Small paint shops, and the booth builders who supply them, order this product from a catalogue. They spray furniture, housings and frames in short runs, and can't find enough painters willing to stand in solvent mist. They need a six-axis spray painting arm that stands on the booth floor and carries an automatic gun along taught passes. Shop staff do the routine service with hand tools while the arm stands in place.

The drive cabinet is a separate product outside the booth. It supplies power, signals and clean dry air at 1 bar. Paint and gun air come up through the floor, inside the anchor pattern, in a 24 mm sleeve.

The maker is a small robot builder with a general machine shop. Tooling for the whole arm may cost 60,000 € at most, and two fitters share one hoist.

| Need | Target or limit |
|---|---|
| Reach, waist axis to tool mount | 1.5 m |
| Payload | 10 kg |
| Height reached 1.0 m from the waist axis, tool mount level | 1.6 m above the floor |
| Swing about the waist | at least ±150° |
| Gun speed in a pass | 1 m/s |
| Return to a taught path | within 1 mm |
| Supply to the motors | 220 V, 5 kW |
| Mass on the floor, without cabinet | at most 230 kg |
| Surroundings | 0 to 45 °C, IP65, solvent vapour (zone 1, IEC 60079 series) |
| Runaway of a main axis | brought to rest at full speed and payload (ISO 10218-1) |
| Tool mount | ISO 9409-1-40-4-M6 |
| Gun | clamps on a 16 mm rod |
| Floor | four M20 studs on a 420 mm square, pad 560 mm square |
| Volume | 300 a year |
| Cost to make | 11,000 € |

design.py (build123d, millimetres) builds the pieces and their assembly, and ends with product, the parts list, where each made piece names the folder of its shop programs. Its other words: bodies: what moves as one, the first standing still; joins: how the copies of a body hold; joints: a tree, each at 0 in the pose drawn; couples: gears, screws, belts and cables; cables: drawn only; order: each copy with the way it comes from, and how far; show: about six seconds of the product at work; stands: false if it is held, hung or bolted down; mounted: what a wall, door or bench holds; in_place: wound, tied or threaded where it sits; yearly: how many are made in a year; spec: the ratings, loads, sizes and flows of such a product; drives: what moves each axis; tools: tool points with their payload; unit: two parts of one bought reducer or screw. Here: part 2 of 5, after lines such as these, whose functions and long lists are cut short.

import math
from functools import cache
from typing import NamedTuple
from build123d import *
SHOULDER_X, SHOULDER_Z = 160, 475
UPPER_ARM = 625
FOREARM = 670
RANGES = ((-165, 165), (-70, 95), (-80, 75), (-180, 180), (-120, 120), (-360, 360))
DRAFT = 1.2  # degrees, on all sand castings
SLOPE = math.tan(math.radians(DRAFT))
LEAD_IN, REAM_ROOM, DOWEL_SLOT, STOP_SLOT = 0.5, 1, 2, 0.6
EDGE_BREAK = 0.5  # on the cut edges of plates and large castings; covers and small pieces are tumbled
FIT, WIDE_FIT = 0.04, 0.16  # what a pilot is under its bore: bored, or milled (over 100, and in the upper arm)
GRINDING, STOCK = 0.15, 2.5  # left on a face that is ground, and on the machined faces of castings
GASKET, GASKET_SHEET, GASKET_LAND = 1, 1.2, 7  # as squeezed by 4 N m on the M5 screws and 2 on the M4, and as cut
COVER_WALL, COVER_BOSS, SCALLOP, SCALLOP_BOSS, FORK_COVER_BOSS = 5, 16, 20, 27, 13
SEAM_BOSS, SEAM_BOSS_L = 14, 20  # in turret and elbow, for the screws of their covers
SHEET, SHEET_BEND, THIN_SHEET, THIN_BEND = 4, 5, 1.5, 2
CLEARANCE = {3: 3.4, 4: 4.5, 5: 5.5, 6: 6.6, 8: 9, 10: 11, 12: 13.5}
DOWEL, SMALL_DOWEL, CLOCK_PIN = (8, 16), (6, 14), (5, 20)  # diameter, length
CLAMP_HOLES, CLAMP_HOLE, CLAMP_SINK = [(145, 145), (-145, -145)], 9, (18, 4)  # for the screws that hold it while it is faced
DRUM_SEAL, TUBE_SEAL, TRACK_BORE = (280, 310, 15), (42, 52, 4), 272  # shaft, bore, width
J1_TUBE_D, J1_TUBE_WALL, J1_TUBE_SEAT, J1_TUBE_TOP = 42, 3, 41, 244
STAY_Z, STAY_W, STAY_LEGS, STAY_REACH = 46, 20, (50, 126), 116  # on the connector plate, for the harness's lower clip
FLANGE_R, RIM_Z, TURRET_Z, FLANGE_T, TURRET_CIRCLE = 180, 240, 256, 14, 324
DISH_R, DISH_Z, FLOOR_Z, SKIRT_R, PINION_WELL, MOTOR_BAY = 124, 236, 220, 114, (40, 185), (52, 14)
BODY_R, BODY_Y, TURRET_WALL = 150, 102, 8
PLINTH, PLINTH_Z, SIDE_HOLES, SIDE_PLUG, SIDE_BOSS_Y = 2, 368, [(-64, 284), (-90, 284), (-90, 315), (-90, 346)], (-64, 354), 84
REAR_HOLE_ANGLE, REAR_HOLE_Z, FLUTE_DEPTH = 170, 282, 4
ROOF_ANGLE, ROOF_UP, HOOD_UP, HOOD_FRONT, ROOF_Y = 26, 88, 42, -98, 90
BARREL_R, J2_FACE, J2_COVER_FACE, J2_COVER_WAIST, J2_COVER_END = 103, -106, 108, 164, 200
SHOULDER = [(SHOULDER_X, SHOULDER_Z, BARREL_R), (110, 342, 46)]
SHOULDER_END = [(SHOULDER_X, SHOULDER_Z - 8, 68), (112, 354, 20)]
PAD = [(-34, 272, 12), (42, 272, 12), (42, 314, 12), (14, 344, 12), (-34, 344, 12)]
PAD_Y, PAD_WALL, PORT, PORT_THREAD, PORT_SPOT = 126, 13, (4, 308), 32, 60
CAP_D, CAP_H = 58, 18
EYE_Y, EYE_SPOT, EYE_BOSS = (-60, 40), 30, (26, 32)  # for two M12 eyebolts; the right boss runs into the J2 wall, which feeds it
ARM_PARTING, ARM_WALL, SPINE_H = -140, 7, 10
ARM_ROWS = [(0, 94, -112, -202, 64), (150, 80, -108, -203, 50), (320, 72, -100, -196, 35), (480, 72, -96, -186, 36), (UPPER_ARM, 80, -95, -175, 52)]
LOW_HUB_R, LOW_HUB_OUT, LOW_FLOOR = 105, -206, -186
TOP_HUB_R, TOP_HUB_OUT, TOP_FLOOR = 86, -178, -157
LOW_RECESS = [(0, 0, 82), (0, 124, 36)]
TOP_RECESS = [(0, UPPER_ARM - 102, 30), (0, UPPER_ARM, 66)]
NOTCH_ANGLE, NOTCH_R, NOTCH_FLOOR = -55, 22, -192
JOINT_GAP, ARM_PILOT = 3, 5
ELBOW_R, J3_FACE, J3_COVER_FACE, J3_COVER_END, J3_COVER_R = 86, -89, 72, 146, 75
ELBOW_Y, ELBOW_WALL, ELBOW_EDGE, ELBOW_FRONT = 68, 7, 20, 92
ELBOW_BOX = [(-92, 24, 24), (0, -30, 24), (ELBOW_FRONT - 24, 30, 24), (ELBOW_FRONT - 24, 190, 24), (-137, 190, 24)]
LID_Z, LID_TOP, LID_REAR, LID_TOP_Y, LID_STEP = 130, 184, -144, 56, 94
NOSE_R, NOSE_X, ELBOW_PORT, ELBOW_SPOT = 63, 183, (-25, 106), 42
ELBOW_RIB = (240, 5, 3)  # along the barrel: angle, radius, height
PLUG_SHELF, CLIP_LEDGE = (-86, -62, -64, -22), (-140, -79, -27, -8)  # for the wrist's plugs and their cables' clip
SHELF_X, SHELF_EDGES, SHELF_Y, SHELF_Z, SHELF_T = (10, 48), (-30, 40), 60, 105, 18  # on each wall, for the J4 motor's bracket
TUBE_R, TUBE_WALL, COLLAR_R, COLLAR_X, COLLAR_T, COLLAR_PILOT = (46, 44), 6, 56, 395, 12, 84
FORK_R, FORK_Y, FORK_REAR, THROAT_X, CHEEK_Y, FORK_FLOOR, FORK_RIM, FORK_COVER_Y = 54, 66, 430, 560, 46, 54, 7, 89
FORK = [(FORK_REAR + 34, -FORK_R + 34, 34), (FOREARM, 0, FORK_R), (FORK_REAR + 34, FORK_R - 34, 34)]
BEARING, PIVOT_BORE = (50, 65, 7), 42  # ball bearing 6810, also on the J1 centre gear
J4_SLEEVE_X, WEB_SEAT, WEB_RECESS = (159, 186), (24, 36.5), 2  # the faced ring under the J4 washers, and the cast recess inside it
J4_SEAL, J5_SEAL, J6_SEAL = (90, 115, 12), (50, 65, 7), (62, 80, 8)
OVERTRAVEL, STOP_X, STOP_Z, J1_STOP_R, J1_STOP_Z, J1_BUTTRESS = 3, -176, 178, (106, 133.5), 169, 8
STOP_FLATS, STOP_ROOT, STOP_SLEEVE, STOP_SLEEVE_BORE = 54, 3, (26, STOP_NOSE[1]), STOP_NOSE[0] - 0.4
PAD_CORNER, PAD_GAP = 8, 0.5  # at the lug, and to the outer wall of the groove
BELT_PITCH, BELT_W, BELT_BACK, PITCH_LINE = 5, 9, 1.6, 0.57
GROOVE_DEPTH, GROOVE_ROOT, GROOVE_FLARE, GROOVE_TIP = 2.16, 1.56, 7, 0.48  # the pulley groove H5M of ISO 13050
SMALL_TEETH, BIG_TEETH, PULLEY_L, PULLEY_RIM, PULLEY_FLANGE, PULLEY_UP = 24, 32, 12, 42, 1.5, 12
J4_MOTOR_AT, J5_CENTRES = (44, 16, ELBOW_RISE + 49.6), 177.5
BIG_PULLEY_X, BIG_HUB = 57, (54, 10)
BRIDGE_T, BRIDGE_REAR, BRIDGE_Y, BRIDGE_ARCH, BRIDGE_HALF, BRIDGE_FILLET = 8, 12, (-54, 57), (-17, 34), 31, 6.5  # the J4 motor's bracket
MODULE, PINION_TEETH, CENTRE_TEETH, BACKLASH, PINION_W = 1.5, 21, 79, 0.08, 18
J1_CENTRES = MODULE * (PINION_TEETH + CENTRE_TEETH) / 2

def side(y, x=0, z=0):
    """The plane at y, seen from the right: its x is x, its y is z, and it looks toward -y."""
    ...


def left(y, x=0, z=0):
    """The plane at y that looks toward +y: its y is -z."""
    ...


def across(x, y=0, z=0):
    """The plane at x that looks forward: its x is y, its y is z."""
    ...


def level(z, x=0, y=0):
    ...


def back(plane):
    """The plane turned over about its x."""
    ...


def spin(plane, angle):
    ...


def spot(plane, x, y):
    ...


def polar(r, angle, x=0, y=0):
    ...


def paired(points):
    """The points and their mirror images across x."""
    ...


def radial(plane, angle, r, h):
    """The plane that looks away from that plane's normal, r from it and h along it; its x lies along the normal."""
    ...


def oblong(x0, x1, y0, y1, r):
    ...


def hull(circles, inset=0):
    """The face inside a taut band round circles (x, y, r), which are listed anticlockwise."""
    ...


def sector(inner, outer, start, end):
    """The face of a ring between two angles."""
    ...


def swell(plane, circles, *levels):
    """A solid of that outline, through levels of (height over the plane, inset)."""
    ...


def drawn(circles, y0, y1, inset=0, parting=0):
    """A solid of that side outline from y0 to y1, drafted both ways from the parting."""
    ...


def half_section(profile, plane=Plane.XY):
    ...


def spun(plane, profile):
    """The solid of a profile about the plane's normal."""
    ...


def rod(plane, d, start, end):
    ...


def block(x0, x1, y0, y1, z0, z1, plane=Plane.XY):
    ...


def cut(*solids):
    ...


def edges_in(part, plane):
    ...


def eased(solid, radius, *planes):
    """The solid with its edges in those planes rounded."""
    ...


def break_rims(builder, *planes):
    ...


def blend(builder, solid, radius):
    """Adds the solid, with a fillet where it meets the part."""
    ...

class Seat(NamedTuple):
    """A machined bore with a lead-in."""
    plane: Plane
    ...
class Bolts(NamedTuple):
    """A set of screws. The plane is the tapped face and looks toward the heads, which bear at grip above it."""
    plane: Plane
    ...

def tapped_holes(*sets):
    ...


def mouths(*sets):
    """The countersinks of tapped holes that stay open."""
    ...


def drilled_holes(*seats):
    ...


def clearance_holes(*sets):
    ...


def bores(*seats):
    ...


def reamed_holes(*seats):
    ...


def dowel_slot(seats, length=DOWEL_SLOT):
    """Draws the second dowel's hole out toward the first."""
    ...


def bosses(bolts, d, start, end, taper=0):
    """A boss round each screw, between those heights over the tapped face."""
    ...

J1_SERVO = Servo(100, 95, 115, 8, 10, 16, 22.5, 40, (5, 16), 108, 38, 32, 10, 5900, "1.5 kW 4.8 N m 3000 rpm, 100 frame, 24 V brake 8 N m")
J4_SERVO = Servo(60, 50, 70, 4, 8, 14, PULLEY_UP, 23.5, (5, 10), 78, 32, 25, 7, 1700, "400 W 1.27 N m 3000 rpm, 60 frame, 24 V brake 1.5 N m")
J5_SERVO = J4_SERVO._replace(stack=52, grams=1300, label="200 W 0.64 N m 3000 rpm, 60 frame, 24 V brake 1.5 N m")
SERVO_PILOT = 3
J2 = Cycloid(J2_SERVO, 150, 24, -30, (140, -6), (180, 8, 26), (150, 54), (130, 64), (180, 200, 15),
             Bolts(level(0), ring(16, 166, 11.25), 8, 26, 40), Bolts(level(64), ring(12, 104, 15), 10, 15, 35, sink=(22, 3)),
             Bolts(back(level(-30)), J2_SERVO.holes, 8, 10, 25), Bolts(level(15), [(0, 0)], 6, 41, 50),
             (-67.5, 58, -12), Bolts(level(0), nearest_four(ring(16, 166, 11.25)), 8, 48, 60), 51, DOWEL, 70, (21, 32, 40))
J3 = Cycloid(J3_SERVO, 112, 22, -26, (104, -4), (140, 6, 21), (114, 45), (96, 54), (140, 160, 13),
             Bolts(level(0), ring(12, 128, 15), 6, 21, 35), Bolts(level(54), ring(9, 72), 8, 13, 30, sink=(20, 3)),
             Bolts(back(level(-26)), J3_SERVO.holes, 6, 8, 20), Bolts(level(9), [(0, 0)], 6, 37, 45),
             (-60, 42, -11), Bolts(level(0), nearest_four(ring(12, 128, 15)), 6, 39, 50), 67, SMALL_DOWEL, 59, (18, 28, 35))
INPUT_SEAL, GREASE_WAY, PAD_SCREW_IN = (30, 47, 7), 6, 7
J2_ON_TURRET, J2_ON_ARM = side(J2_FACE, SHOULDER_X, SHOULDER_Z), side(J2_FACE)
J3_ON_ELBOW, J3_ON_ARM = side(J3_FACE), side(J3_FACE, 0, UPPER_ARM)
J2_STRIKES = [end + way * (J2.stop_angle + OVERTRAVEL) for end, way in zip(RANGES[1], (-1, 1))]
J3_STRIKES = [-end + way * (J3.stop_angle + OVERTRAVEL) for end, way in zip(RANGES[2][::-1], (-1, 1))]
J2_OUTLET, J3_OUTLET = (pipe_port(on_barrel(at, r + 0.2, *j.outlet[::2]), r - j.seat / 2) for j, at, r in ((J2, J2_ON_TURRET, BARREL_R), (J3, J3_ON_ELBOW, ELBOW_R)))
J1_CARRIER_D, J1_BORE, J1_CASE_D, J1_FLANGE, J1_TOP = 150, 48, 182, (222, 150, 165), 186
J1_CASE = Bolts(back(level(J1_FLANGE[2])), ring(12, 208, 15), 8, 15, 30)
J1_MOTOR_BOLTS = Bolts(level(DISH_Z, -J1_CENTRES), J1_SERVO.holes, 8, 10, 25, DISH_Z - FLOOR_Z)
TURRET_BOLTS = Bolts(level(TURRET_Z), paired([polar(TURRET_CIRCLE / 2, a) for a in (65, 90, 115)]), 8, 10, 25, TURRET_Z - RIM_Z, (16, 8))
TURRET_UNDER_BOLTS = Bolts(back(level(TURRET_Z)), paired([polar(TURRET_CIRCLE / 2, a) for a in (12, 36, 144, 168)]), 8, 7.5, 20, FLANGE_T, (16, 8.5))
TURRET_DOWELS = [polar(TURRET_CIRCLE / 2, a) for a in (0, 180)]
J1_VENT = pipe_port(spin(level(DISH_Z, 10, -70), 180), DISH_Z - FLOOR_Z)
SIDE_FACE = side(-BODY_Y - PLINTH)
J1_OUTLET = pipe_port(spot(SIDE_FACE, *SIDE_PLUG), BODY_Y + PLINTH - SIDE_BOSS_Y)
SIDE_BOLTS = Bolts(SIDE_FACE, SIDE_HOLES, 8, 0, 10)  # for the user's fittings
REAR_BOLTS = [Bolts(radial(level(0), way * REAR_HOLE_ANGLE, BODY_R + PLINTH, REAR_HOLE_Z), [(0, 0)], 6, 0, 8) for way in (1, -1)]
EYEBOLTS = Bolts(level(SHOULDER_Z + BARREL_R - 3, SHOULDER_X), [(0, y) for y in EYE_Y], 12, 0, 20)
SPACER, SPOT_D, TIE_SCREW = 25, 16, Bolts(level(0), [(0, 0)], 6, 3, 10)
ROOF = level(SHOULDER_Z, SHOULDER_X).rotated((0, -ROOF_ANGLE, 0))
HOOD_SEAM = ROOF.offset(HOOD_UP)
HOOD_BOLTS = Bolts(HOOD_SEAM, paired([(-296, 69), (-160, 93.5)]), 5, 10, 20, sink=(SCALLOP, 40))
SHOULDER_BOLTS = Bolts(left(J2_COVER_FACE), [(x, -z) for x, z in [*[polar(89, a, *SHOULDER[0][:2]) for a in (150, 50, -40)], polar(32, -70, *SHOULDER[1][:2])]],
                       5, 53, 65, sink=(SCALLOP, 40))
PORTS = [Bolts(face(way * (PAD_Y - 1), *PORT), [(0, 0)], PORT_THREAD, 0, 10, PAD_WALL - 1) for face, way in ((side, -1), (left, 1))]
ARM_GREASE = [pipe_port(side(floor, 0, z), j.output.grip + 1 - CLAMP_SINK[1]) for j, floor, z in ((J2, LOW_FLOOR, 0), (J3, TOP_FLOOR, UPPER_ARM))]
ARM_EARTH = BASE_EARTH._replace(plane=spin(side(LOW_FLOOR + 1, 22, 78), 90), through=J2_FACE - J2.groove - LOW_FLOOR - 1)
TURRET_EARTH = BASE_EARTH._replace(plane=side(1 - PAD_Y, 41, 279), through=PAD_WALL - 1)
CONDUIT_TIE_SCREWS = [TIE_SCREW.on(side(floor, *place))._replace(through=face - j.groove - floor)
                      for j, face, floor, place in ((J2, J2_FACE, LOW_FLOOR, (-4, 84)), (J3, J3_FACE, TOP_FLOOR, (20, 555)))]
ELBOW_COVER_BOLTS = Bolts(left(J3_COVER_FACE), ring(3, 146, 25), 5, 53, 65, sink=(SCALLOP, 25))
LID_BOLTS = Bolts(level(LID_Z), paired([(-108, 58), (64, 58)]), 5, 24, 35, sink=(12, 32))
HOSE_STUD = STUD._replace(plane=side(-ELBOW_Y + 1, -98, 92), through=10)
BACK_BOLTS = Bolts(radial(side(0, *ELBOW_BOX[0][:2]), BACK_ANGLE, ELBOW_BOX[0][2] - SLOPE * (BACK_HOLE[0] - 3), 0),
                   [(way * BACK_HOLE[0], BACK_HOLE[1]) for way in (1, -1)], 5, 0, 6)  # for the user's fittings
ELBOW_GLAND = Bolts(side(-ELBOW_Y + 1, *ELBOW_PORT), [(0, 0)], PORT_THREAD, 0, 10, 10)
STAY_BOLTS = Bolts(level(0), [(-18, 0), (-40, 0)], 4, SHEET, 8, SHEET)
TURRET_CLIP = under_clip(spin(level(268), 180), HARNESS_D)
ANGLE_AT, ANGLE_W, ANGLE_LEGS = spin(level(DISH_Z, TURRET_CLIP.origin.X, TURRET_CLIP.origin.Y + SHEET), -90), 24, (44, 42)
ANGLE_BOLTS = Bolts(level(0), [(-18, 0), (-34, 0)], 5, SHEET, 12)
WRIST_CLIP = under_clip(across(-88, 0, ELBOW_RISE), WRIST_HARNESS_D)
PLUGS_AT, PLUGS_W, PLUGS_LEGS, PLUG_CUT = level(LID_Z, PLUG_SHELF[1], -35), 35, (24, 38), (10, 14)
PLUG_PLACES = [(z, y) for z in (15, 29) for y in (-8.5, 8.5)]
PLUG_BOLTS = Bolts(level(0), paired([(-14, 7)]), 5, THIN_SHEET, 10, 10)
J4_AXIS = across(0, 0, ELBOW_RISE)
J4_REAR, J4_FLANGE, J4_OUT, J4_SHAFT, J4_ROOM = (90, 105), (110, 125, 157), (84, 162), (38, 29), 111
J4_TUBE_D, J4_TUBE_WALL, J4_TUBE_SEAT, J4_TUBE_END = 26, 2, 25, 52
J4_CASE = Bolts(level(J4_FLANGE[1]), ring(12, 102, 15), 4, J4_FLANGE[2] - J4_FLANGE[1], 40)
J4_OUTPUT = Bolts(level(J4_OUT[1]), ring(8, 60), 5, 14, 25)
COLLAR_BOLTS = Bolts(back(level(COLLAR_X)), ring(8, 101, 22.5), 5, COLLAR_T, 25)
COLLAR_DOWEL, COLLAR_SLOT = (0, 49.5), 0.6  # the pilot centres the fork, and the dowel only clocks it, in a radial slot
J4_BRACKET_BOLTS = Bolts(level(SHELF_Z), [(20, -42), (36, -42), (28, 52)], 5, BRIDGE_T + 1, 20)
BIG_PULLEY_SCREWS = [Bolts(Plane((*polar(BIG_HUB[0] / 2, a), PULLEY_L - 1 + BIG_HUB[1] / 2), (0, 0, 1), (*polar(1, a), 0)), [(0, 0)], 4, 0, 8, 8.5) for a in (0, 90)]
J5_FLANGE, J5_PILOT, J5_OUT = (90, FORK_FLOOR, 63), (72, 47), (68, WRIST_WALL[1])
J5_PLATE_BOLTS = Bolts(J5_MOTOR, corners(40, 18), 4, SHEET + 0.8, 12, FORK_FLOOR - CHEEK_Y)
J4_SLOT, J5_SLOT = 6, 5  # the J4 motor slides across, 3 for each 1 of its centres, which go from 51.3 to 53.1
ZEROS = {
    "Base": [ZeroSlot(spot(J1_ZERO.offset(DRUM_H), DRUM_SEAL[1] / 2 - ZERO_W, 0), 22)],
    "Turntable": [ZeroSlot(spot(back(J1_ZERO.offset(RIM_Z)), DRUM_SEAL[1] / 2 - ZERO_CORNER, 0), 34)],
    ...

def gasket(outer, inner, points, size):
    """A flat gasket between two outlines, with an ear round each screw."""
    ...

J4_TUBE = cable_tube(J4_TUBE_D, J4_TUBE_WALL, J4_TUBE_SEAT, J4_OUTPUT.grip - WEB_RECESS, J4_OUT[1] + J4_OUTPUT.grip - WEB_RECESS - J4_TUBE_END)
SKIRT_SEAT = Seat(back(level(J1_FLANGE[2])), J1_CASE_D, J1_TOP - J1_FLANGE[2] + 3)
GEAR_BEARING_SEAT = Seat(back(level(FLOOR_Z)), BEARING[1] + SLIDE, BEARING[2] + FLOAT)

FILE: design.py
RING_RELIEF = Seat(GEAR_BEARING_SEAT.plane.offset(-GEAR_BEARING_SEAT.depth), BEARING[1] - 4, 1)  # only the outer ring meets the shoulder
TUBE_SEAL_SEAT = Seat(RING_RELIEF.plane.offset(-RING_RELIEF.depth), TUBE_SEAL[1], TUBE_SEAL[2])
J1_MOTOR_SEAT = Seat(level(DISH_Z, -J1_CENTRES), J1_SERVO.pilot, SERVO_PILOT + 1)
SKIRT_BORE, TRACK_SEAT = J1_CASE_D / 2 - 2.5, TRACK_BORE - WIDE_FIT
TURNTABLE = [(J1_TUBE_D / 2 + 2, DISH_Z), (J1_TUBE_D / 2 + 2, FLOOR_Z), (SKIRT_BORE - 1.2, FLOOR_Z, 3),
             (SKIRT_BORE, J1_FLANGE[2]), (SKIRT_R - 1.2, J1_FLANGE[2]), (SKIRT_R, FLOOR_Z),
             (TRACK_SEAT / 2, FLOOR_Z), (TRACK_SEAT / 2, RIM_Z), (FLANGE_R - 0.4, RIM_Z, 3), (FLANGE_R, TURRET_Z), (DISH_R, TURRET_Z), (DISH_R, DISH_Z)]
BAY = oblong(-J1_CENTRES - MOTOR_BAY[0], -J1_CENTRES, -MOTOR_BAY[0], MOTOR_BAY[0], MOTOR_BAY[1])


def dowel_holes(face):
    return [Seat(spot(face, *p), DOWEL[0], DOWEL[1] / 2 + 1) for p in TURRET_DOWELS]


J1_STOP_ANGLE = 180 - RANGES[0][1] - OVERTRAVEL


def j1_stop():
    """The lug on the turntable's skirt: each flank meets the pin's sleeve along its length, and spreads into a buttress above it."""
    def section(z, spread):
        ends = [spin(level(0), way * (J1_STOP_ANGLE + spread)).from_local_coords((r - 3, -way * (STOP_SLEEVE[0] / 2 + 3))) for way in (-1, 1) for r in J1_STOP_R[::-way]]
        ends.insert(2, Vector(ends[1].length, 0))
        return level(z) * hull([(p.X, p.Y, 3) for p in ends], 1.25 * SLOPE * (STOP_Z - z)).outer_wire()
    return Solid.make_loft([section(J1_STOP_Z, 0), section(STOP_Z + STOP_SLEEVE[0] / 4, 0), section(FLOOR_Z + 1, J1_BUTTRESS)], ruled=True)


def make_turntable():
    with BuildPart() as table:
        revolve(half_section(TURNTABLE), Axis.Z)
        blend(table, j1_stop(), STOP_ROOT)
        extrude(level(DISH_Z) * hull(BAY), TURRET_Z - DISH_Z, dir=(0, 0, 1), mode=Mode.SUBTRACT)
        bores(SKIRT_SEAT, GEAR_BEARING_SEAT, TUBE_SEAL_SEAT, J1_MOTOR_SEAT, *ZEROS["Turntable"])
        reamed_holes(*dowel_holes(level(TURRET_Z)))
        cut(rod(level(0, -J1_CENTRES), PINION_WELL[0], PINION_WELL[1], DISH_Z), rod(RING_RELIEF.plane, RING_RELIEF.d, -RING_RELIEF.depth, 0))
        tapped_holes(J1_CASE, J1_MOTOR_BOLTS, TURRET_BOLTS, J1_VENT, ANGLE_BOLTS.on(ANGLE_AT))
        clearance_holes(TURRET_UNDER_BOLTS)
    return table.part


def sleeve(outer, inner, start, end, over=0):
    """The profile of a seal's track: the lip comes onto it over the chamfer at its start. Over is what is left on it to be ground."""
    inner, outer = inner / 2 - over, outer / 2 + over
    return [(inner, start, LEAD_IN + over), (outer, start, 1.2 + over), (outer, end), (inner, end, LEAD_IN + over)]


J1_TRACK, J4_SLEEVE = (DRUM_SEAL[0], TRACK_BORE, FLOOR_Z, RIM_Z), (J4_SEAL[0], J4_OUT[0], *J4_SLEEVE_X)


def make_j1_seal_track():
    with BuildPart() as track:
        revolve(half_section(sleeve(*J1_TRACK)), Axis.Z)
    return track.part


def angle_leaf(start, end, width, holes, d):
    """One leg of an angle bracket, along x; its far corners are round."""
    with BuildSketch() as leaf:
        with Locations(((start + end) / 2, 0)):
            Rectangle(abs(end - start), width)
        fillet(leaf.vertices().group_by(Axis.X)[-1 if end > start else 0], 4)
        with Locations(*holes):
            Circle(d / 2, mode=Mode.SUBTRACT) if isinstance(d, (int, float)) else Rectangle(*d, mode=Mode.SUBTRACT)
    return leaf.sketch


def bent_angle(foot, leg, width, radius, sheet):
    """The foot lies on z = 0, and the leg stands in front of x = 0."""
    with BuildPart() as angle:
        extrude(foot, sheet)
        add(quarter_bend(Plane((-radius, -width / 2, sheet + radius), (1, 0, 0), (0, 1, 0)), width, radius, sheet))
        extrude(Plane((sheet, 0, 0), (0, 0, 1), (-1, 0, 0)) * leg, sheet, dir=(-1, 0, 0))
    return angle.part


def harness_angle():
    return (angle_leaf(-SHEET_BEND, -ANGLE_LEGS[0], ANGLE_W, ANGLE_BOLTS.points, CLEARANCE[5]),
            angle_leaf(SHEET + SHEET_BEND, ANGLE_LEGS[1], ANGLE_W, [(TURRET_CLIP.origin.Z - DISH_Z, 0)], TIE_SCREW.size), ANGLE_W, SHEET_BEND, SHEET)


def make_harness_bracket():
    return bent_angle(*harness_angle())


def stay_angle():
    return (angle_leaf(-SHEET_BEND, -STAY_LEGS[0], STAY_W, STAY_BOLTS.points, CLEARANCE[STAY_BOLTS.size]),
            angle_leaf(SHEET + SHEET_BEND, STAY_LEGS[1], STAY_W, [(STAY_REACH, 0)], TIE_SCREW.size), STAY_W, SHEET_BEND, SHEET)


def make_harness_stay():
    return bent_angle(*stay_angle())


def gear_outline(teeth):
    """Involute teeth of 20 degrees, with a tooth on +x."""
    pitch, angle = MODULE * teeth / 2, math.radians(20)
    base, root, tip = pitch * math.cos(angle), pitch - 1.25 * MODULE, pitch + MODULE
    involute = lambda r: math.tan(a := math.acos(min(base / r, 1))) - a
    half = lambda r: math.degrees((math.pi * MODULE / 2 - BACKLASH) / (2 * pitch) + involute(pitch) - involute(r))
    radii = [max(base, root) + (tip - max(base, root)) * k / 4 for k in range(5)]
    edges = []
    for k in range(teeth):
        at, ahead = 360 * k / teeth, 360 * (k + 1) / teeth
        rising, falling = ([polar(r, at + way * half(r)) for r in radii] for way in (-1, 1))
        feet = polar(root, at - half(root)), polar(root, at + half(root))
        edges += [Edge.make_spline([Vector(p) for p in rising]), Edge.make_line(rising[-1], falling[-1]),
                  Edge.make_spline([Vector(p) for p in falling[::-1]]), Edge.make_line(feet[1], polar(root, ahead - half(root)))]
        if root < base:
            edges += [Edge.make_line(feet[0], rising[0]), Edge.make_line(falling[0], feet[1])]
    return Face(Wire(edges))


def keyway(servo):
    """Width of the hub's keyway, and how far it reaches from the axis (DIN 6885)."""
    width = servo.key[0]
    return width, servo.shaft / 2 + {3: 1.4, 5: 2.3, 6: 2.8}[width]


def keyed_bore(servo, start, end):
    width, reach = keyway(servo)
    cut(Seat(back(level(start)), servo.shaft, end - start).solid(), block(0, reach, -width / 2, width / 2, start, end))


def make_j1_pinion():
    with BuildPart() as pinion:
        extrude(gear_outline(PINION_TEETH), PINION_W, dir=(0, 0, 1))
        keyed_bore(J1_SERVO, 0, PINION_W)
    return pinion.part


def turret_plan(inset=0):
    with BuildSketch() as plan:
        Circle(BODY_R - inset)
        Rectangle(2 * FLANGE_R, 2 * (BODY_Y - inset), mode=Mode.INTERSECT)
        fillet([v for v in plan.vertices() if abs(v.Y) > 1], 18 - inset)
    return plan.sketch.face()


@cache
def turret_body(inset=0):
    """The round-backed body under its sloping roof; with an inset, the room in it."""
    lean = (BODY_Y - ROOF_Y) / (ROOF_UP - HOOD_UP + 2)
    half = [(ROOF_Y - inset, ROOF_UP - inset), (ROOF_Y - inset + lean * 400, ROOF_UP - inset - 400)]
    with BuildPart() as body:
        extrude(level(TURRET_Z + (-30 if inset else 4)) * turret_plan(inset), 400, dir=(0, 0, 1))
        with BuildSketch(Plane(ROOF.origin, (0, 1, 0), ROOF.x_dir)):
            Polygon((0, ROOF_UP - inset + 2), *[(-y, z) for y, z in half], *half[::-1], align=None)
        extrude(amount=500, both=True, mode=Mode.INTERSECT)
        fillet([e for e in body.edges() if all(ROOF.to_local_coords(e @ t).Z > ROOF_UP - inset - 0.5 for t in (0, 0.5, 1)) and abs((e @ 0.5).Y) > 1], 13 - inset)
    return body.part


def hood_space(gap=0, lean=0):
    """All that lies above the hood's seam and behind its front."""
    corner = (HOOD_FRONT - gap, HOOD_UP + gap)
    outline = [corner, (corner[0] - 100 * lean, corner[1] + 100), (-400, corner[1] + 100), (-400, corner[1])]
    return Solid.extrude(half_section(outline, spot(ROOF, 0, -130)), (0, 260, 0))


@cache
def turret_skin():
    crown = FLANGE_T - (FLANGE_R + 10) * SLOPE
    with BuildPart(mode=Mode.PRIVATE) as body:
        add(drawn(SHOULDER[:1], -J2_COVER_FACE, J2_COVER_FACE))
        blend(body, turret_body(), 3)
        split(bisect_by=left(J2_FACE))
    with BuildPart() as turret:
        with BuildSketch(across(0, 0, TURRET_Z)):
            Polygon((-FLANGE_R - 10, 0), (FLANGE_R + 10, 0), (FLANGE_R + 10, crown), (0, FLANGE_T), (-FLANGE_R - 10, crown), align=None)
        extrude(amount=FLANGE_R + 10, both=True)
        add(eased(rod(level(TURRET_Z), 2 * FLANGE_R, 0, FLANGE_T + 1), 11, level(TURRET_Z + FLANGE_T + 1)), mode=Mode.INTERSECT)
        plinth = Solid.extrude(level(TURRET_Z + 3) * turret_plan(-PLINTH), (0, 0, PLINTH_Z - TURRET_Z))
        blend(turret, plinth.chamfer(PLINTH + 1, None, edges_in(plinth, level(PLINTH_Z + 3))), 4)
        add(body.part)
        add(drawn(SHOULDER, 0, J2_COVER_FACE))
        for way in (1, -1):
            add(eased(swell(side(0), PAD, (way * 96, 0), (way * PAD_Y, 1.5)), 3, side(-way * PAD_Y)))
    return turret.part


# One pad behind the side's holes and plug, which one riser feeds
SIDE_PAD = [(*p, 10) for p in (SIDE_HOLES[0], SIDE_PLUG, SIDE_HOLES[3], SIDE_HOLES[1])]

@cache
def turret_room():
    with BuildPart() as room:
        add(turret_body(TURRET_WALL))
        add(drawn(SHOULDER, TURRET_WALL, J2_COVER_FACE + 3, TURRET_WALL))
        add(drawn(SHOULDER[:1], J2_FACE + J2.wall, TURRET_WALL, TURRET_WALL + 0.5))
        add(swell(side(0), PAD, (PAD_WALL - PAD_Y, TURRET_WALL), (PAD_Y - PAD_WALL, TURRET_WALL)))
        cut(rod(J2_ON_TURRET, 2 * BARREL_R - 10, -J2.wall, 0))
        cut(block(HOOD_FRONT - 14, HOOD_FRONT + TURRET_WALL, -100, 100, HOOD_UP - 10, ROOF_UP, ROOF))
        cut(*[boss for bolts in (HOOD_BOLTS, SHOULDER_BOLTS) for boss in bosses(bolts, SEAM_BOSS, -SEAM_BOSS_L, 4)], *bosses(EYEBOLTS, EYE_BOSS[0], -EYE_BOSS[1], 0))
        cut(swell(SIDE_FACE, SIDE_PAD, (-J1_OUTLET.through, 0), (-3, 0)))
        cut(swell(EYEBOLTS.plane, [(0, y, EYE_BOSS[0] / 2) for y in (J2_FACE + J2.wall, EYE_Y[0])], (-J2.wall, 0), (0, 0)))
        cut(*[boss for bolts in REAR_BOLTS for boss in bosses(bolts, 16, -17, -2)])
    return room.part


J2_SEAT = Seat(J2_ON_TURRET, J2.seat, J2.wall)
TURRET_DOWEL_HOLES = dowel_holes(back(level(TURRET_Z)))
FLANGE_MOUTHS = [Seat(level(TURRET_Z + FLANGE_T - SLOPE * (abs(y) - TURRET_UNDER_BOLTS.size), x, y), TURRET_UNDER_BOLTS.size, 1) for x, y in TURRET_UNDER_BOLTS.points if x < 0]


def port_spot(port, d):
    return rod(port.plane, d, 0, 4)


def clock_pin_at(j):
    """Between two case screws. The pin stands out of both faces of the motor flange, so that flange and reducer go on in one position only."""
    return level(j.flange[1] / 2, -math.hypot(*j.case.points[0]))


def clock_hole(j, at=Plane.XY):
    """In the housing's face."""
    return Seat(Plane(at.location * clock_pin_at(j).offset(-j.flange[1] / 2).location), CLEARANCE[CLOCK_PIN[0]], CLOCK_PIN[1] / 2 - 1)


def recess_edges(part):
    """Where the front of the hood's recess meets roof and sides."""
    front = Plane(HOOD_SEAM.location * across(HOOD_FRONT).location)
    return [edge for edge in edges_in(part, front) if front.to_local_coords(edge @ 0.5).Y > 1]


def make_turret():
    rim = BARREL_R + SLOPE * J2_FACE
    with BuildPart() as turret:
        add(turret_skin())
        break_rims(turret, level(TURRET_Z), SHOULDER_BOLTS.plane)
        cut(spun(J2_ON_TURRET, [(rim - 2 * EDGE_BREAK, EDGE_BREAK), (rim + EDGE_BREAK, -2 * EDGE_BREAK), (rim + EDGE_BREAK, EDGE_BREAK)]))
        cut(hood_space())
        chamfer(recess_edges(turret.part), EDGE_BREAK)
        cut(turret_room())
        bores(J2_SEAT, *ZEROS["Turret"])
        drilled_holes(clock_hole(J2, J2_ON_TURRET))
        reamed_holes(*TURRET_DOWEL_HOLES)
        cut(dowel_slot(TURRET_DOWEL_HOLES))
        cut(*[port_spot(port, PORT_SPOT) for port in PORTS])
        cut(port_spot(TURRET_EARTH, SPOT_D), *[spun(at, [(0, 0), (EYE_SPOT / 2, 0), (EYE_SPOT / 2 + 4, 4), (0, 4)]) for at in EYEBOLTS.spots])
        tapped_holes(J2.case.on(J2_ON_TURRET), HOOD_BOLTS, SHOULDER_BOLTS, TURRET_UNDER_BOLTS, *PORTS, J1_OUTLET, J2_OUTLET, SIDE_BOLTS, *REAR_BOLTS, EYEBOLTS, TURRET_EARTH)
        clearance_holes(TURRET_BOLTS)
        bores(*FLANGE_MOUTHS, *mouths(SIDE_BOLTS, *REAR_BOLTS, EYEBOLTS))
    return turret.part


def hood_flutes(wall=0):
    """They run up the hood's back from its two rear screws."""
    angles = [math.degrees(math.atan2(at.origin.Y, at.origin.X)) for at in HOOD_BOLTS.spots[:2]]
    return [rod(level(0, *polar(BODY_R + SCALLOP / 2 - FLUTE_DEPTH, angle)), SCALLOP + 2 * wall, HOOD_BOLTS.spots[0].offset(HOOD_BOLTS.grip).origin.Z - wall, SHOULDER_Z) for angle in angles]


@cache
def hood_body():
    """In the frame of its seam."""
    with BuildPart() as body:
        add(turret_body())
        add(hood_space(GASKET, 2 * SLOPE), mode=Mode.INTERSECT)
        cut(block(-400, 0, -130, 130, ROOF_UP + 0.5, ROOF_UP + 10, ROOF), *hood_flutes())
    return body.part.moved(HOOD_SEAM.location.inverse())


@cache
def hood_casting():
    with BuildPart() as room:
        add(turret_body(COVER_WALL + 1))
        cut(block(HOOD_FRONT - GASKET - 9, 200, -120, 120, -200, 200, ROOF).rotate(Axis(HOOD_SEAM.from_local_coords((HOOD_FRONT, 0, 0)), (0, 1, 0)), -2 * DRAFT))
        cut(*bosses(HOOD_BOLTS, SCALLOP_BOSS, -4, 50, 2 * SLOPE))
        cut(*hood_flutes(COVER_WALL))
    with BuildPart() as hood:
        add(hood_body())
        cut(room.part.moved(HOOD_SEAM.location.inverse()))
    return hood.part


def make_hood():
    with BuildPart() as hood:
        add(hood_casting())
        clearance_holes(HOOD_BOLTS.within(HOOD_SEAM))
    return hood.part


def hood_outline(inset):
    """The turret's plan on the sloping seam: its round back is drawn out into an ellipse."""
    stretch = 1 / math.cos(math.radians(ROOF_ANGLE))
    centre, r, y = -HOOD_SEAM.origin.X * stretch, BODY_R - inset, BODY_Y - inset
    corner = centre - math.sqrt(r * r - y * y) * stretch
    with BuildSketch() as outline:
        with BuildLine():
            ThreePointArc((corner, y), (centre - r * stretch, 0), (corner, -y))
            Polyline((corner, -y), (HOOD_FRONT - inset, -y), (HOOD_FRONT - inset, y), (corner, y))
        make_face()
        fillet(outline.vertices().group_by(Axis.X)[0], 18 - inset)
    return outline.sketch


def make_hood_gasket():
    return gasket(hood_outline(1), hood_outline(COVER_WALL + 1), HOOD_BOLTS.points, 5)


def cover_shell(body, bolts, boss):
    """A cover on z = 0: body(inset) less its room, with a boss round each screw."""
    with BuildPart() as room:
        add(body(COVER_WALL))
        cut(*bosses(bolts._replace(plane=level(0)), boss, -10, 100, 2 * SLOPE))
    with BuildPart() as cover:
        add(body(0))
        cut(room.part)
    return cover.part


def flipped(circles):
    """A side outline as a plane sees it that looks to the left."""
    return [(x, -z, r) for x, z, r in circles[::-1]]


def crowned(rows, inset, edge):
    """A loft through rows of (height, circles, inset) with a rounded top; with an inset, the room under its wall."""
    heights = [rows[0][0] - bool(inset), *[row[0] for row in rows[1:-1]], rows[-1][0] - inset]
    solid = Solid.make_loft([level(h) * hull(circles, less + inset).outer_wire() for h, (_, circles, less) in zip(heights, rows)], ruled=True)
    return eased(solid, max(edge - inset, 3), level(heights[-1]))


def shoulder_cover_body(inset):
    return crowned([(GASKET, flipped(SHOULDER), 2.5), (J2_COVER_WAIST - J2_COVER_FACE, flipped(SHOULDER), 10 + inset / 5),
                    (J2_COVER_END - J2_COVER_FACE, flipped(SHOULDER_END), -inset / 3)], inset, 5)


def make_shoulder_cover():
    with BuildPart() as cover:
        add(cover_shell(shoulder_cover_body, SHOULDER_BOLTS, SCALLOP_BOSS))
        clearance_holes(SHOULDER_BOLTS._replace(plane=level(0)))
    return cover.part


def make_shoulder_gasket():
    return gasket(hull(flipped(SHOULDER), 3), hull(flipped(SHOULDER), 3 + GASKET_LAND), SHOULDER_BOLTS.points, 5)


SIDE_CAP = [(0, -10), (PORT_THREAD / 2, -10, 1.2), (PORT_THREAD / 2, -3), (PORT_THREAD / 2 - 1.2, -3),
            (PORT_THREAD / 2 - 1.2, 0), (CAP_D / 2, 0, 0.5), (CAP_D / 2, CAP_H), (0, CAP_H)]
CAP_EDGE = 9


def make_side_cap():
    """Closes the spare cable port."""
    with BuildPart() as cap:
        revolve(half_section(SIDE_CAP), Axis.Z)
        fillet(edges_in(cap.part, level(CAP_H)), CAP_EDGE)
    return cap.part


def motor_flange_profile(j):
    pilot, seat, rear, seal = j.servo.pilot / 2, (j.seat - WIDE_FIT) / 2, j.rear[0] / 2, INPUT_SEAL[1] / 2
    outer, top, floor = j.flange[0] / 2 - 0.5, j.flange[1], j.rear[1] - 1
    return [(pilot, j.motor_z, LEAD_IN), (seat, j.motor_z, 1), (seat, 0), (outer, 0, LEAD_IN), (outer, top, LEAD_IN),
            (rear, top, 1), (rear, floor), (seal, floor, LEAD_IN), (seal, floor - INPUT_SEAL[2]),
            (seal - 4, floor - INPUT_SEAL[2]), (seal - 4, j.motor_z + SERVO_PILOT + 1), (pilot, j.motor_z + SERVO_PILOT + 1)]


def grease_way(j):
    """Two holes that meet: down from the reducer's room, and in from the pilot, where the outlet of the housing lies."""
    angle, r, z = j.outlet
    return [Seat(level(j.rear[1] - 1, *polar(r, angle)), GREASE_WAY, j.rear[1] + 3 - z), Seat(radial(level(0), angle, j.seat / 2, z), GREASE_WAY, j.seat / 2 - r - 0.5)]


def motor_flange(j):
    with BuildPart() as flange:
        revolve(half_section(motor_flange_profile(j)), Axis.Z)
        clearance_holes(j.case)
        tapped_holes(j.motor)
        drilled_holes(*grease_way(j))
        cut(rod(clock_pin_at(j), CLOCK_PIN[0], -j.flange[1] / 2, j.flange[1] / 2))
    return flange.part


def make_j2_motor_flange():
    return motor_flange(J2)


def make_j3_motor_flange():
    return motor_flange(J3)


def stop_outline(j):
    """A piece of the reducer's flange, inside the lip of the hub's seal."""
    with BuildSketch() as outline:
        add(sector(j.body[0] / 2 + 0.5, j.flange[0] / 2 - 0.7, -j.stop_angle, j.stop_angle))
        fillet(outline.vertices().filter_by(lambda v: abs(v.Y) > 1), 1.5)
    return outline.sketch


def stop_recess(j):
    """Room for the screws' heads between the block's two posts: the radius and half angle of its middle line, and its width."""
    x, y = j.stop.points[1]
    return math.hypot(x, y), math.degrees(math.atan2(y, x)), 2 * j.stop.size + 4


def stop_dowels(j):
    """On the reducer's flange, each under a post and half way between two case screws."""
    r, angle, _ = stop_recess(j)
    return [level(j.flange[2], *p) for p in paired([polar(r, angle + 180 / len(j.case.points))])]


def dowel_hole(plane, dowel):
    return Seat(plane, dowel[0], dowel[1] / 2 + 1)


def stop_dowel_holes(j):
    return [dowel_hole(back(at), j.dowel) for at in stop_dowels(j)]


def stop_block(j):
    r, angle, width = stop_recess(j)
    with BuildPart() as stop:
        extrude(level(j.flange[2]) * stop_outline(j), j.groove - 2 - j.flange[2], dir=(0, 0, 1))
        with BuildSketch(level(j.stop.grip)):
            SlotArc(Edge.make_three_point_arc(*[polar(r, way * angle) for way in (-1, 0, 1)]), width)
        extrude(amount=j.groove, mode=Mode.SUBTRACT)
        clearance_holes(j.stop)
        reamed_holes(*stop_dowel_holes(j))
        cut(dowel_slot(stop_dowel_holes(j), STOP_SLOT))
    return stop.part


def make_j2_stop_block():
    return stop_block(J2)


def make_j3_stop_block():
    return stop_block(J3)


def pad_outline(j):
    """Its lug lies at angle 0."""
    with BuildSketch() as outline:
        add(sector(j.body[0] / 2 + 1.5, j.dust_seal[1] / 2 - 4, 0, j.pad[0]))
        fillet(outline.vertices().filter_by(lambda v: v.Y > 1), 1.5)
        fillet(outline.vertices().group_by(Axis.Y)[0], PAD_CORNER)
    return outline.sketch


def pad_screw(j):
    """Close to the lug, where the pad gives least."""
    r = (j.body[0] + j.dust_seal[1]) / 4 + 0.5
    return Bolts(level(0), [polar(r, math.degrees(PAD_SCREW_IN / r))], 4, *j.pad[1:])


def stop_pad(j):
    with BuildPart() as pad:
        extrude(pad_outline(j), j.pad[1], dir=(0, 0, 1))
        clearance_holes(pad_screw(j))
    return pad.part


def make_j2_stop_pad():
    return stop_pad(J2)


def make_j3_stop_pad():
    return stop_pad(J3)


def pad_planes(j, at, strikes):
    """Of the two pads in a hub; the second is turned over."""
    return [spin(at.offset(j.groove - j.pad[1]), strikes[0] - j.pad[0]), back(spin(at.offset(j.groove), strikes[1] + j.pad[0]))]


def pad_screws(j, at, strikes):
    floor = back(at.offset(j.groove))
    places = [floor.to_local_coords(plane.from_local_coords(pad_screw(j).points[0])) for plane in pad_planes(j, at, strikes)]
    return pad_screw(j)._replace(plane=floor, points=[(p.X, p.Y) for p in places])


# ---------------------------------------------------------------- upper arm

ARM_HUBS = [(J2, J2_ON_ARM, J2_STRIKES), (J3, J3_ON_ARM, J3_STRIKES)]


def arm_section(z, half, inner, outer, spine, inset=0):
    half, inner, outer, spine = half - inset, inner - inset, outer + inset, spine - inset / 3
    near, far = half - 1.5 * SLOPE * (inner - ARM_PARTING), half - 3 * SLOPE * (ARM_PARTING - outer)
    right = [(spine - 2, outer, 14 - inset), (spine + SPINE_H, outer + SPINE_H, 8 + inset), (far, outer + SPINE_H + 2, 12 - inset), (half, ARM_PARTING, 0), (near, inner, 11 - inset)]
    outline = [*right, *[(-x, y, r) for x, y, r in right[::-1]]]
    with BuildSketch() as section:
        Polygon(*[p[:2] for p in outline], align=None)
        for x, y, r in outline:
            if r:
                fillet(section.vertices().sort_by_distance((x, y, 0))[0], r)
    return level(z) * section.sketch.face().outer_wire()


@cache
def arm_skin():
    with BuildPart() as arm:
        add(Solid.make_loft([arm_section(*row) for row in ARM_ROWS]))
        add(eased(drawn([(0, 0, LOW_HUB_R)], LOW_HUB_OUT, J2_FACE - JOINT_GAP, parting=ARM_PARTING), 9, side(LOW_HUB_OUT)))
        add(eased(drawn([(0, UPPER_ARM, TOP_HUB_R)], TOP_HUB_OUT, J3_FACE - JOINT_GAP, parting=ARM_PARTING), 9, side(TOP_HUB_OUT)))
    return arm.part


@cache
def arm_room():
    """The hollow of the beam, and the two recesses that open into it."""
    with BuildPart() as room:
        add(Solid.make_loft([arm_section(*row, ARM_WALL) for row in ARM_ROWS]))
        cut(rod(side(0), 2 * LOW_HUB_R + 1, 0, 300), rod(side(0, 0, UPPER_ARM), 2 * TOP_HUB_R + 1, 0, 300))
        for recess, floor in ((LOW_RECESS, LOW_FLOOR), (TOP_RECESS, TOP_FLOOR)):
            add(eased(swell(side(floor), recess, (0, 1), (55, 3.5)), 3, side(floor)))
    return room.part


def stop_groove(j, strikes, stock=0):
    """The outline of the groove in which a stop block runs, with a pad at each end."""
    ends = strikes[0] - j.pad[0], strikes[1] + j.pad[0]
    with BuildSketch() as groove:
        add(sector(j.body[0] / 2 - 1 + stock, j.dust_seal[1] / 2 - 4 + PAD_GAP - stock, *ends))
        for angle in ends if stock else ():
            Rectangle(j.dust_seal[1], 2 * stock, angle, (Align.MIN, Align.CENTER), Mode.SUBTRACT)
        fillet(groove.vertices(), PAD_CORNER + PAD_GAP - stock)
    return groove.face()


def hub_cavity(j, at, strikes, stock=0):
    """The room round a reducer, cored 4 clear of it, with the lug that backs the two pads. The groove is cored with stock, and milled with the pilot."""
    r, web = j.flange[0] / 2 + 4, j.carrier[1] - ARM_PILOT
    with BuildPart() as cavity:
        add(rod(at, 2 * r, -5, web))
        lug = sector(j.body[0] / 2 + 4, r + 4, strikes[1] + j.pad[0] / 2, strikes[0] - j.pad[0] / 2 + 360)
        extrude(at.offset(j.groove - j.pad[1]) * lug, j.pad[1], dir=at.z_dir, mode=Mode.SUBTRACT)
        extrude(at * stop_groove(j, strikes, stock), j.groove - stock, dir=at.z_dir)
    return cavity.part


def hub_seats(j, at):
    return [Seat(back(at.offset(JOINT_GAP)), j.dust_seal[1], j.flange[1] + 1 + j.dust_seal[2] - JOINT_GAP),
            Seat(back(at.offset(j.carrier[1] - ARM_PILOT)), j.carrier[0], ARM_PILOT)]


def conduit_notch():
    return swell(side(NOTCH_FLOOR), [(*polar(r, NOTCH_ANGLE), NOTCH_R) for r in (60, 120)], (0, 0), (30, -1.5))


def make_upper_arm():
    with BuildPart() as arm:
        add(arm_skin())
        cut(arm_room())
        cut(conduit_notch())
        for (j, at, strikes), grease in zip(ARM_HUBS, ARM_GREASE):
            cut(hub_cavity(j, at, strikes))
            bores(*hub_seats(j, at))
            clearance_holes(j.output.on(at))
            drilled_holes(Seat(back(at.offset(j.carrier[1])), *CLAMP_SINK))
            tapped_holes(grease, pad_screws(j, at, strikes))
        cut(port_spot(ARM_EARTH, SPOT_D))
        tapped_holes(ARM_EARTH, *CONDUIT_TIE_SCREWS)
        bores(*ZEROS["Upper arm"])
    return arm.part


# ---------------------------------------------------------------- elbow

J3_SEAT = Seat(J3_ON_ELBOW, J3.seat, J3.wall)
NOSE_SEATS = [Seat(J4_AXIS.offset(NOSE_X), *J4_SEAL[1:]), Seat(J4_AXIS.offset(J4_FLANGE[1]), J4_REAR[0], J4_FLANGE[1] - J4_REAR[1] + 2)]
LID = oblong(LID_REAR, ELBOW_FRONT - 1, -ELBOW_Y, ELBOW_Y, ELBOW_EDGE)


def elbow_box(inset=0):
    return eased(drawn(ELBOW_BOX, -ELBOW_Y + inset, ELBOW_Y - inset, inset), ELBOW_EDGE - inset, side(-ELBOW_Y + inset), side(ELBOW_Y - inset))


def lid_space(stock=0):
    return block(-200, LID_STEP - stock, -100, 100, LID_Z + stock, 250)


def shelves(reach, z0, z1):
    """From the edge of each of the J4 motor's two shelves toward its wall."""
    return [block(*SHELF_X, edge, math.copysign(reach, edge), z0, z1) for edge in SHELF_EDGES]


@cache
def elbow_skin():
    with BuildPart() as elbow:
        add(elbow_box())
        blend(elbow, spun(J4_AXIS, [(0, 60), (NOSE_R + 1, 60), (NOSE_R + 1, NOSE_X - 22), (NOSE_R, NOSE_X - 20), (NOSE_R, NOSE_X, 2), (0, NOSE_X)]), 2)
        blend(elbow, drawn([(0, 0, ELBOW_R)], J3_FACE, J3_COVER_FACE), 3)
        angle, r, high = ELBOW_RIB
        add(eased(drawn([(*polar(ELBOW_R + high - r, angle), r)], -ELBOW_Y, ELBOW_Y), 2, side(-ELBOW_Y), side(ELBOW_Y)))
    return elbow.part


@cache
def elbow_room():
    with BuildPart() as room:
        add(elbow_box(ELBOW_WALL))
        add(drawn([(0, 0, ELBOW_R)], J3_FACE + J3.wall, J3_COVER_FACE + 3, ELBOW_WALL))
        cut(*shelves(ELBOW_Y, SHELF_Z - SHELF_T, SHELF_Z + STOCK))
        cut(rod(ELBOW_GLAND.plane, ELBOW_SPOT + 2, -ELBOW_GLAND.through, 0), *bosses(HOSE_STUD, 18, -HOSE_STUD.through, 0))
        cut(*[boss for bolts in (LID_BOLTS, ELBOW_COVER_BOLTS) for boss in bosses(bolts, SEAM_BOSS, -SEAM_BOSS_L, 4)], *bosses(BACK_BOLTS, 14, -14, -2))
        cut(block(*PLUG_SHELF, LID_Z - PLUG_BOLTS.through, LID_Z + 3), block(*CLIP_LEDGE, WRIST_CLIP.origin.Z - 15, WRIST_CLIP.origin.Z))
        add(rod(J4_AXIS, J4_SHAFT[0] + 8, 70, J4_REAR[1]))
    return room.part


def make_elbow():
    with BuildPart() as elbow:
        add(elbow_skin())
        break_rims(elbow, J3_ON_ELBOW, ELBOW_COVER_BOLTS.plane)
        cut(elbow_room())
        cut(lid_space(), port_spot(ELBOW_GLAND, ELBOW_SPOT), port_spot(HOSE_STUD, 20), rod(J4_AXIS, J4_ROOM, J4_FLANGE[1], NOSE_X))
        cut(*shelves(SHELF_Y, SHELF_Z, LID_Z))
        bores(J3_SEAT, *NOSE_SEATS, *ZEROS["Elbow"])
        drilled_holes(clock_hole(J3, J3_ON_ELBOW))
        tapped_holes(J3.case.on(J3_ON_ELBOW), ELBOW_COVER_BOLTS, LID_BOLTS, ELBOW_GLAND, HOSE_STUD, J4_CASE.on(J4_AXIS), J4_BRACKET_BOLTS)
        tapped_holes(J3_OUTLET, BACK_BOLTS, PLUG_BOLTS.on(PLUGS_AT), TIE_SCREW.on(WRIST_CLIP))
        bores(*mouths(BACK_BOLTS))
    return elbow.part


def plug_angle():
    return (angle_leaf(-THIN_BEND, -PLUGS_LEGS[0], PLUGS_W, PLUG_BOLTS.points, CLEARANCE[5]),
            angle_leaf(THIN_SHEET + THIN_BEND, PLUGS_LEGS[1], PLUGS_W, PLUG_PLACES, PLUG_CUT), PLUGS_W, THIN_BEND, THIN_SHEET)


def make_plug_bracket():
    return bent_angle(*plug_angle())


def lid_body(inset):
    return crowned([(GASKET, LID, 0), (LID_TOP - LID_Z, oblong(LID_REAR + 3, ELBOW_FRONT - 6, -LID_TOP_Y, LID_TOP_Y, ELBOW_EDGE), 0)], inset, 10)


def make_elbow_lid():
    with BuildPart() as lid:
        add(cover_shell(lid_body, LID_BOLTS, COVER_BOSS))
        clearance_holes(LID_BOLTS._replace(plane=level(0)))
    return lid.part


def make_lid_gasket():
    return gasket(hull(LID, 0.5), hull(LID, 0.5 + GASKET_LAND), LID_BOLTS.points, 5)


def elbow_cover_body(inset):
    return crowned([(GASKET, [(0, 0, ELBOW_R)], 2), (J3_COVER_END - J3_COVER_FACE, [(0, 0, J3_COVER_R)], 0)], inset, 5)


def make_elbow_cover():
    with BuildPart() as cover:
        add(cover_shell(elbow_cover_body, ELBOW_COVER_BOLTS, SCALLOP_BOSS))
        clearance_holes(ELBOW_COVER_BOLTS._replace(plane=level(0)))
    return cover.part


def make_elbow_gasket():
    return gasket(hull([(0, 0, ELBOW_R)], 2.5), hull([(0, 0, ELBOW_R)], 2.5 + GASKET_LAND), ELBOW_COVER_BOLTS.points, 5)


def slotted(points, size, length):
    with Locations(*points):
        SlotCenterToCenter(length, CLEARANCE[size], mode=Mode.SUBTRACT)


def motor_holes(servo, x=0, y=0):
    with Locations((x, y)):
        Circle(servo.pilot / 2 + 0.2, mode=Mode.SUBTRACT)
        with Locations(*servo.holes):
            Circle(servo.size / 2, mode=Mode.SUBTRACT)  # tapped


def quarter_bend(plane, width, radius=SHEET_BEND, sheet=SHEET):
    """A quarter bend of the sheet about the plane's normal, from its x to its y."""
    with BuildPart() as bend:
        with BuildSketch(plane):
            Circle(radius + sheet)
            Circle(radius, mode=Mode.SUBTRACT)
            Rectangle(20, 20, align=Align.MIN, mode=Mode.INTERSECT)
        extrude(amount=width)
    return bend.part


BRIDGE_FOOT_Z, BRIDGE_TOP, BRIDGE_CHEEK = SHELF_Z + BRIDGE_T, J4_MOTOR_AT[2] + BRIDGE_HALF, BRIDGE_ARCH[0] - BRIDGE_T


def bridge_plate():
    """The plate of the J4 motor's bracket, in y and z: it stands on both shelves, and arches over the wrist's cables."""
    (right_end, left_end), (right_toe, left_toe), edge = BRIDGE_Y, BRIDGE_ARCH, J4_MOTOR_AT[1] + BRIDGE_HALF
    with BuildSketch() as plate:
        Polygon((right_end, SHELF_Z), (right_toe, SHELF_Z), (right_toe, BRIDGE_FOOT_Z), (left_toe, BRIDGE_FOOT_Z), (left_toe, SHELF_Z), (left_end, SHELF_Z),
                (left_end, BRIDGE_FOOT_Z), (edge, BRIDGE_TOP), (BRIDGE_CHEEK, BRIDGE_TOP), (right_end, BRIDGE_FOOT_Z), align=None)
        fillet([plate.vertices().sort_by_distance((*p, 0))[0] for p in ((right_toe, BRIDGE_FOOT_Z), (left_toe, BRIDGE_FOOT_Z), (edge, BRIDGE_TOP))], BRIDGE_FILLET)
    return plate.face()


def bridge_feet():
    """Behind the plate: the right foot with the cheek that stiffens it, and the left foot."""
    (right_end, left_end), (right_toe, left_toe) = BRIDGE_Y, BRIDGE_ARCH
    with BuildSketch() as feet:
        Polygon((right_end, SHELF_Z), (right_toe, SHELF_Z), (right_toe, BRIDGE_TOP), (BRIDGE_CHEEK, BRIDGE_TOP), (BRIDGE_CHEEK, BRIDGE_FOOT_Z), (right_end, BRIDGE_FOOT_Z), align=None)
        fillet(feet.vertices().sort_by_distance((BRIDGE_CHEEK, BRIDGE_FOOT_Z, 0))[0], BRIDGE_FILLET)
        with Locations((left_toe, SHELF_Z)):
            Rectangle(left_end - left_toe, BRIDGE_T, align=Align.MIN)
    return feet.sketch


def make_j4_motor_bracket():
    face = across(J4_MOTOR_AT[0])
    with BuildPart() as bracket:
        with BuildSketch(face):
            add(bridge_plate())
            motor_holes(J4_SERVO, *J4_MOTOR_AT[1:])
        extrude(amount=BRIDGE_T)
        extrude(face * bridge_feet(), J4_MOTOR_AT[0] - BRIDGE_REAR, dir=-face.z_dir)
        with BuildSketch(J4_BRACKET_BOLTS.plane):
            with Locations(*J4_BRACKET_BOLTS.points):
                SlotCenterToCenter(J4_SLOT, CLEARANCE[J4_BRACKET_BOLTS.size], rotation=90)
        extrude(amount=BRIDGE_T, mode=Mode.SUBTRACT)
    return bracket.part


def pulley_r(teeth):
    return teeth * BELT_PITCH / (2 * math.pi) - PITCH_LINE


def groove_flank(teeth, away=0):
    """One flank of the groove on +x, or a path that far from it: where the root's arc ends, and where the tip's begins and ends."""
    r, between = pulley_r(teeth), GROOVE_ROOT + GROOVE_TIP
    root, along, normal = Vector(r - GROOVE_DEPTH + GROOVE_ROOT, 0), Vector(polar(1, GROOVE_FLARE)), Vector(polar(1, 90 + GROOVE_FLARE))
    aside = root.dot(normal) + between
    tip = normal * aside + along * math.sqrt((r - GROOVE_TIP) ** 2 - aside ** 2)
    return [tuple(p)[:2] for p in (root + normal * (GROOVE_ROOT - away), tip - normal * (GROOVE_TIP + away), tip.normalized() * (r + away))]

def belt_grooves(teeth, start, length):
    low, high, rim = groove_flank(teeth)
    outside = pulley_r(teeth) + 1
    with BuildSketch(mode=Mode.PRIVATE) as groove:
        with BuildLine():
            RadiusArc((pulley_r(teeth) - GROOVE_DEPTH, 0), low, GROOVE_ROOT)
            Line(low, high)
            RadiusArc(high, rim, -GROOVE_TIP)
            Polyline(rim, (outside, rim[1]), (outside, 0))
            mirror(about=Plane.XZ)
        make_face()
    with BuildSketch(level(start)) as grooves:
        with PolarLocations(0, teeth):
            add(groove.sketch)
    extrude(grooves.sketch, length, dir=(0, 0, 1), mode=Mode.SUBTRACT)


SMALL_PULLEY = [(J4_SERVO.shaft / 2, 0, LEAD_IN), (PULLEY_RIM / 2, 0), (PULLEY_RIM / 2, PULLEY_FLANGE),
                (pulley_r(SMALL_TEETH), PULLEY_FLANGE), (pulley_r(SMALL_TEETH), PULLEY_L), (J4_SERVO.shaft / 2, PULLEY_L)]
BIG_PULLEY = [(J4_SHAFT[0] / 2, 0), (pulley_r(BIG_TEETH), 0), (pulley_r(BIG_TEETH), PULLEY_L - 1),
              (BIG_HUB[0] / 2, PULLEY_L - 1), (BIG_HUB[0] / 2, PULLEY_L - 1 + BIG_HUB[1], LEAD_IN),
              (J4_SHAFT[0] / 2, PULLEY_L - 1 + BIG_HUB[1], LEAD_IN)]


def make_small_pulley():
    with BuildPart() as pulley:
        revolve(half_section(SMALL_PULLEY), Axis.Z)
        belt_grooves(SMALL_TEETH, PULLEY_FLANGE, PULLEY_L)
        keyed_bore(J4_SERVO, 0, PULLEY_L)
    return pulley.part


def make_hollow_pulley():
    with BuildPart() as pulley:
        revolve(half_section(BIG_PULLEY), Axis.Z)
        belt_grooves(BIG_TEETH, 0, PULLEY_L - 1)
        tapped_holes(*BIG_PULLEY_SCREWS)
    return pulley.part


def washer(outer, inner, thickness):
    with BuildPart() as disc:
        with BuildSketch():
            Circle(outer / 2)
            Circle(inner / 2, mode=Mode.SUBTRACT)
        extrude(amount=thickness)
    return disc.part


def make_pulley_flange():
    return washer(PULLEY_RIM, CLEARANCE[5], PULLEY_FLANGE)


def make_end_washer():
    return washer(24, CLEARANCE[5], PULLEY_FLANGE)


def make_j4_cable_tube():
    with BuildPart() as tube:
        revolve(half_section(J4_TUBE), Axis.Z)
    return tube.part


# ---------------------------------------------------------------- forearm

TUBE_REAR, TUBE_WEB, SLEEVE_SEAT = J4_OUT[1], J4_OUT[1] + J4_OUTPUT.grip, J4_OUT[0] - FIT
TUBE_TAPER = [(TUBE_R[0], NOSE_X + 16), (TUBE_R[1], COLLAR_X - COLLAR_T - 12)]
TUBE_OUTSIDE = [(SLEEVE_SEAT / 2, TUBE_REAR, LEAD_IN), (SLEEVE_SEAT / 2, J4_SLEEVE_X[1]), (TUBE_R[0], J4_SLEEVE_X[1], LEAD_IN), *TUBE_TAPER,
                (TUBE_R[1], COLLAR_X - COLLAR_T), (COLLAR_R, COLLAR_X - COLLAR_T, 1),
                (COLLAR_R, COLLAR_X, 1), ((COLLAR_PILOT - FIT) / 2, COLLAR_X), ((COLLAR_PILOT - FIT) / 2, COLLAR_X + 4, LEAD_IN)]
TUBE_BORE = TUBE_R[1] - TUBE_WALL
WEB_FACE = [(TUBE_BORE, TUBE_WEB + STOCK), (WEB_SEAT[1], TUBE_WEB + STOCK), (WEB_SEAT[1], TUBE_WEB), (WEB_SEAT[0], TUBE_WEB), (WEB_SEAT[0], TUBE_WEB - WEB_RECESS)]
FOREARM_TUBE = [*TUBE_OUTSIDE, (TUBE_BORE, COLLAR_X + 4), *WEB_FACE, (J4_TUBE_SEAT / 2, TUBE_WEB - WEB_RECESS), (J4_TUBE_SEAT / 2, TUBE_REAR, 0.3)]


def make_forearm_tube():
    with BuildPart() as tube:
        revolve(half_section(FOREARM_TUBE), Axis.Z)
        clearance_holes(J4_OUTPUT, COLLAR_BOLTS)
        cut(rod(level(COLLAR_X, *COLLAR_DOWEL), SMALL_DOWEL[0], -COLLAR_T, 0))
        bores(*ZEROS["Forearm tube"])
    return tube.part


def make_j4_sleeve():
    """The track of the nose's seal; its rear end centres the tube on the reducer."""
    with BuildPart() as track:
        revolve(half_section(sleeve(*J4_SLEEVE)), Axis.Z)
    return track.part


def make_j5_motor_plate():
    with BuildPart() as plate:
        with BuildSketch():
            RectangleRounded(99, 64, 9)
            motor_holes(J5_SERVO)
            slotted(J5_PLATE_BOLTS.points, 4, J5_SLOT)
        extrude(amount=SHEET)
    return plate.part


NECK_SEAT = Seat(back(across(COLLAR_X)), COLLAR_PILOT, 5)
CHEEKS = [left(0, FOREARM), side(0, FOREARM)]
CHEEK_SEATS = [Seat(at.offset(FORK_FLOOR), J5_PILOT[0], FORK_FLOOR - CHEEK_Y + 1) for at in CHEEKS]
FORK_SIDES = [left(FORK_Y), side(-FORK_Y)]
MOTOR_X = FOREARM - J5_CENTRES
FORK_WINDOWS = [(FORK_SIDES[0], oblong(MOTOR_X - 34, MOTOR_X + 34, -34, 34, 6)), (FORK_SIDES[0], oblong(MOTOR_X, MOTOR_X + 41, -10, 10, 3)),
                (FORK_SIDES[1], oblong(MOTOR_X - 48, MOTOR_X + 58, -34, 41, 18))]
NECK_DOWEL_HOLE = dowel_hole(back(across(COLLAR_X, *COLLAR_DOWEL)), SMALL_DOWEL)


def throat():
    """The gap between the cheeks, drafted from the parting."""
    return swell(level(0), oblong(THROAT_X, 800, -CHEEK_Y, CHEEK_Y, 6), (-60, -60 * SLOPE), (0, 0), (60, -60 * SLOPE))


@cache
def fork_skin():
    with BuildPart() as neck:
        add(spun(across(0), [(0, COLLAR_X), (COLLAR_R, COLLAR_X, 1), (COLLAR_R, COLLAR_X + 19, 1.5),
                             (52, COLLAR_X + 20), (75, FORK_REAR + 16), (75, FORK_REAR + 44), (0, FORK_REAR + 44)]))
        cut(*[block(COLLAR_X + 20, 500, -90, 90, way * FORK_R, way * 90) for way in (1, -1)], *[block(0, 500, way * FORK_Y, way * 90, -90, 90) for way in (1, -1)])
    with BuildPart() as fork:
        extrude(side(0) * hull(FORK), FORK_Y, both=True)
        add(neck.part)
        cut(throat())
    return fork.part
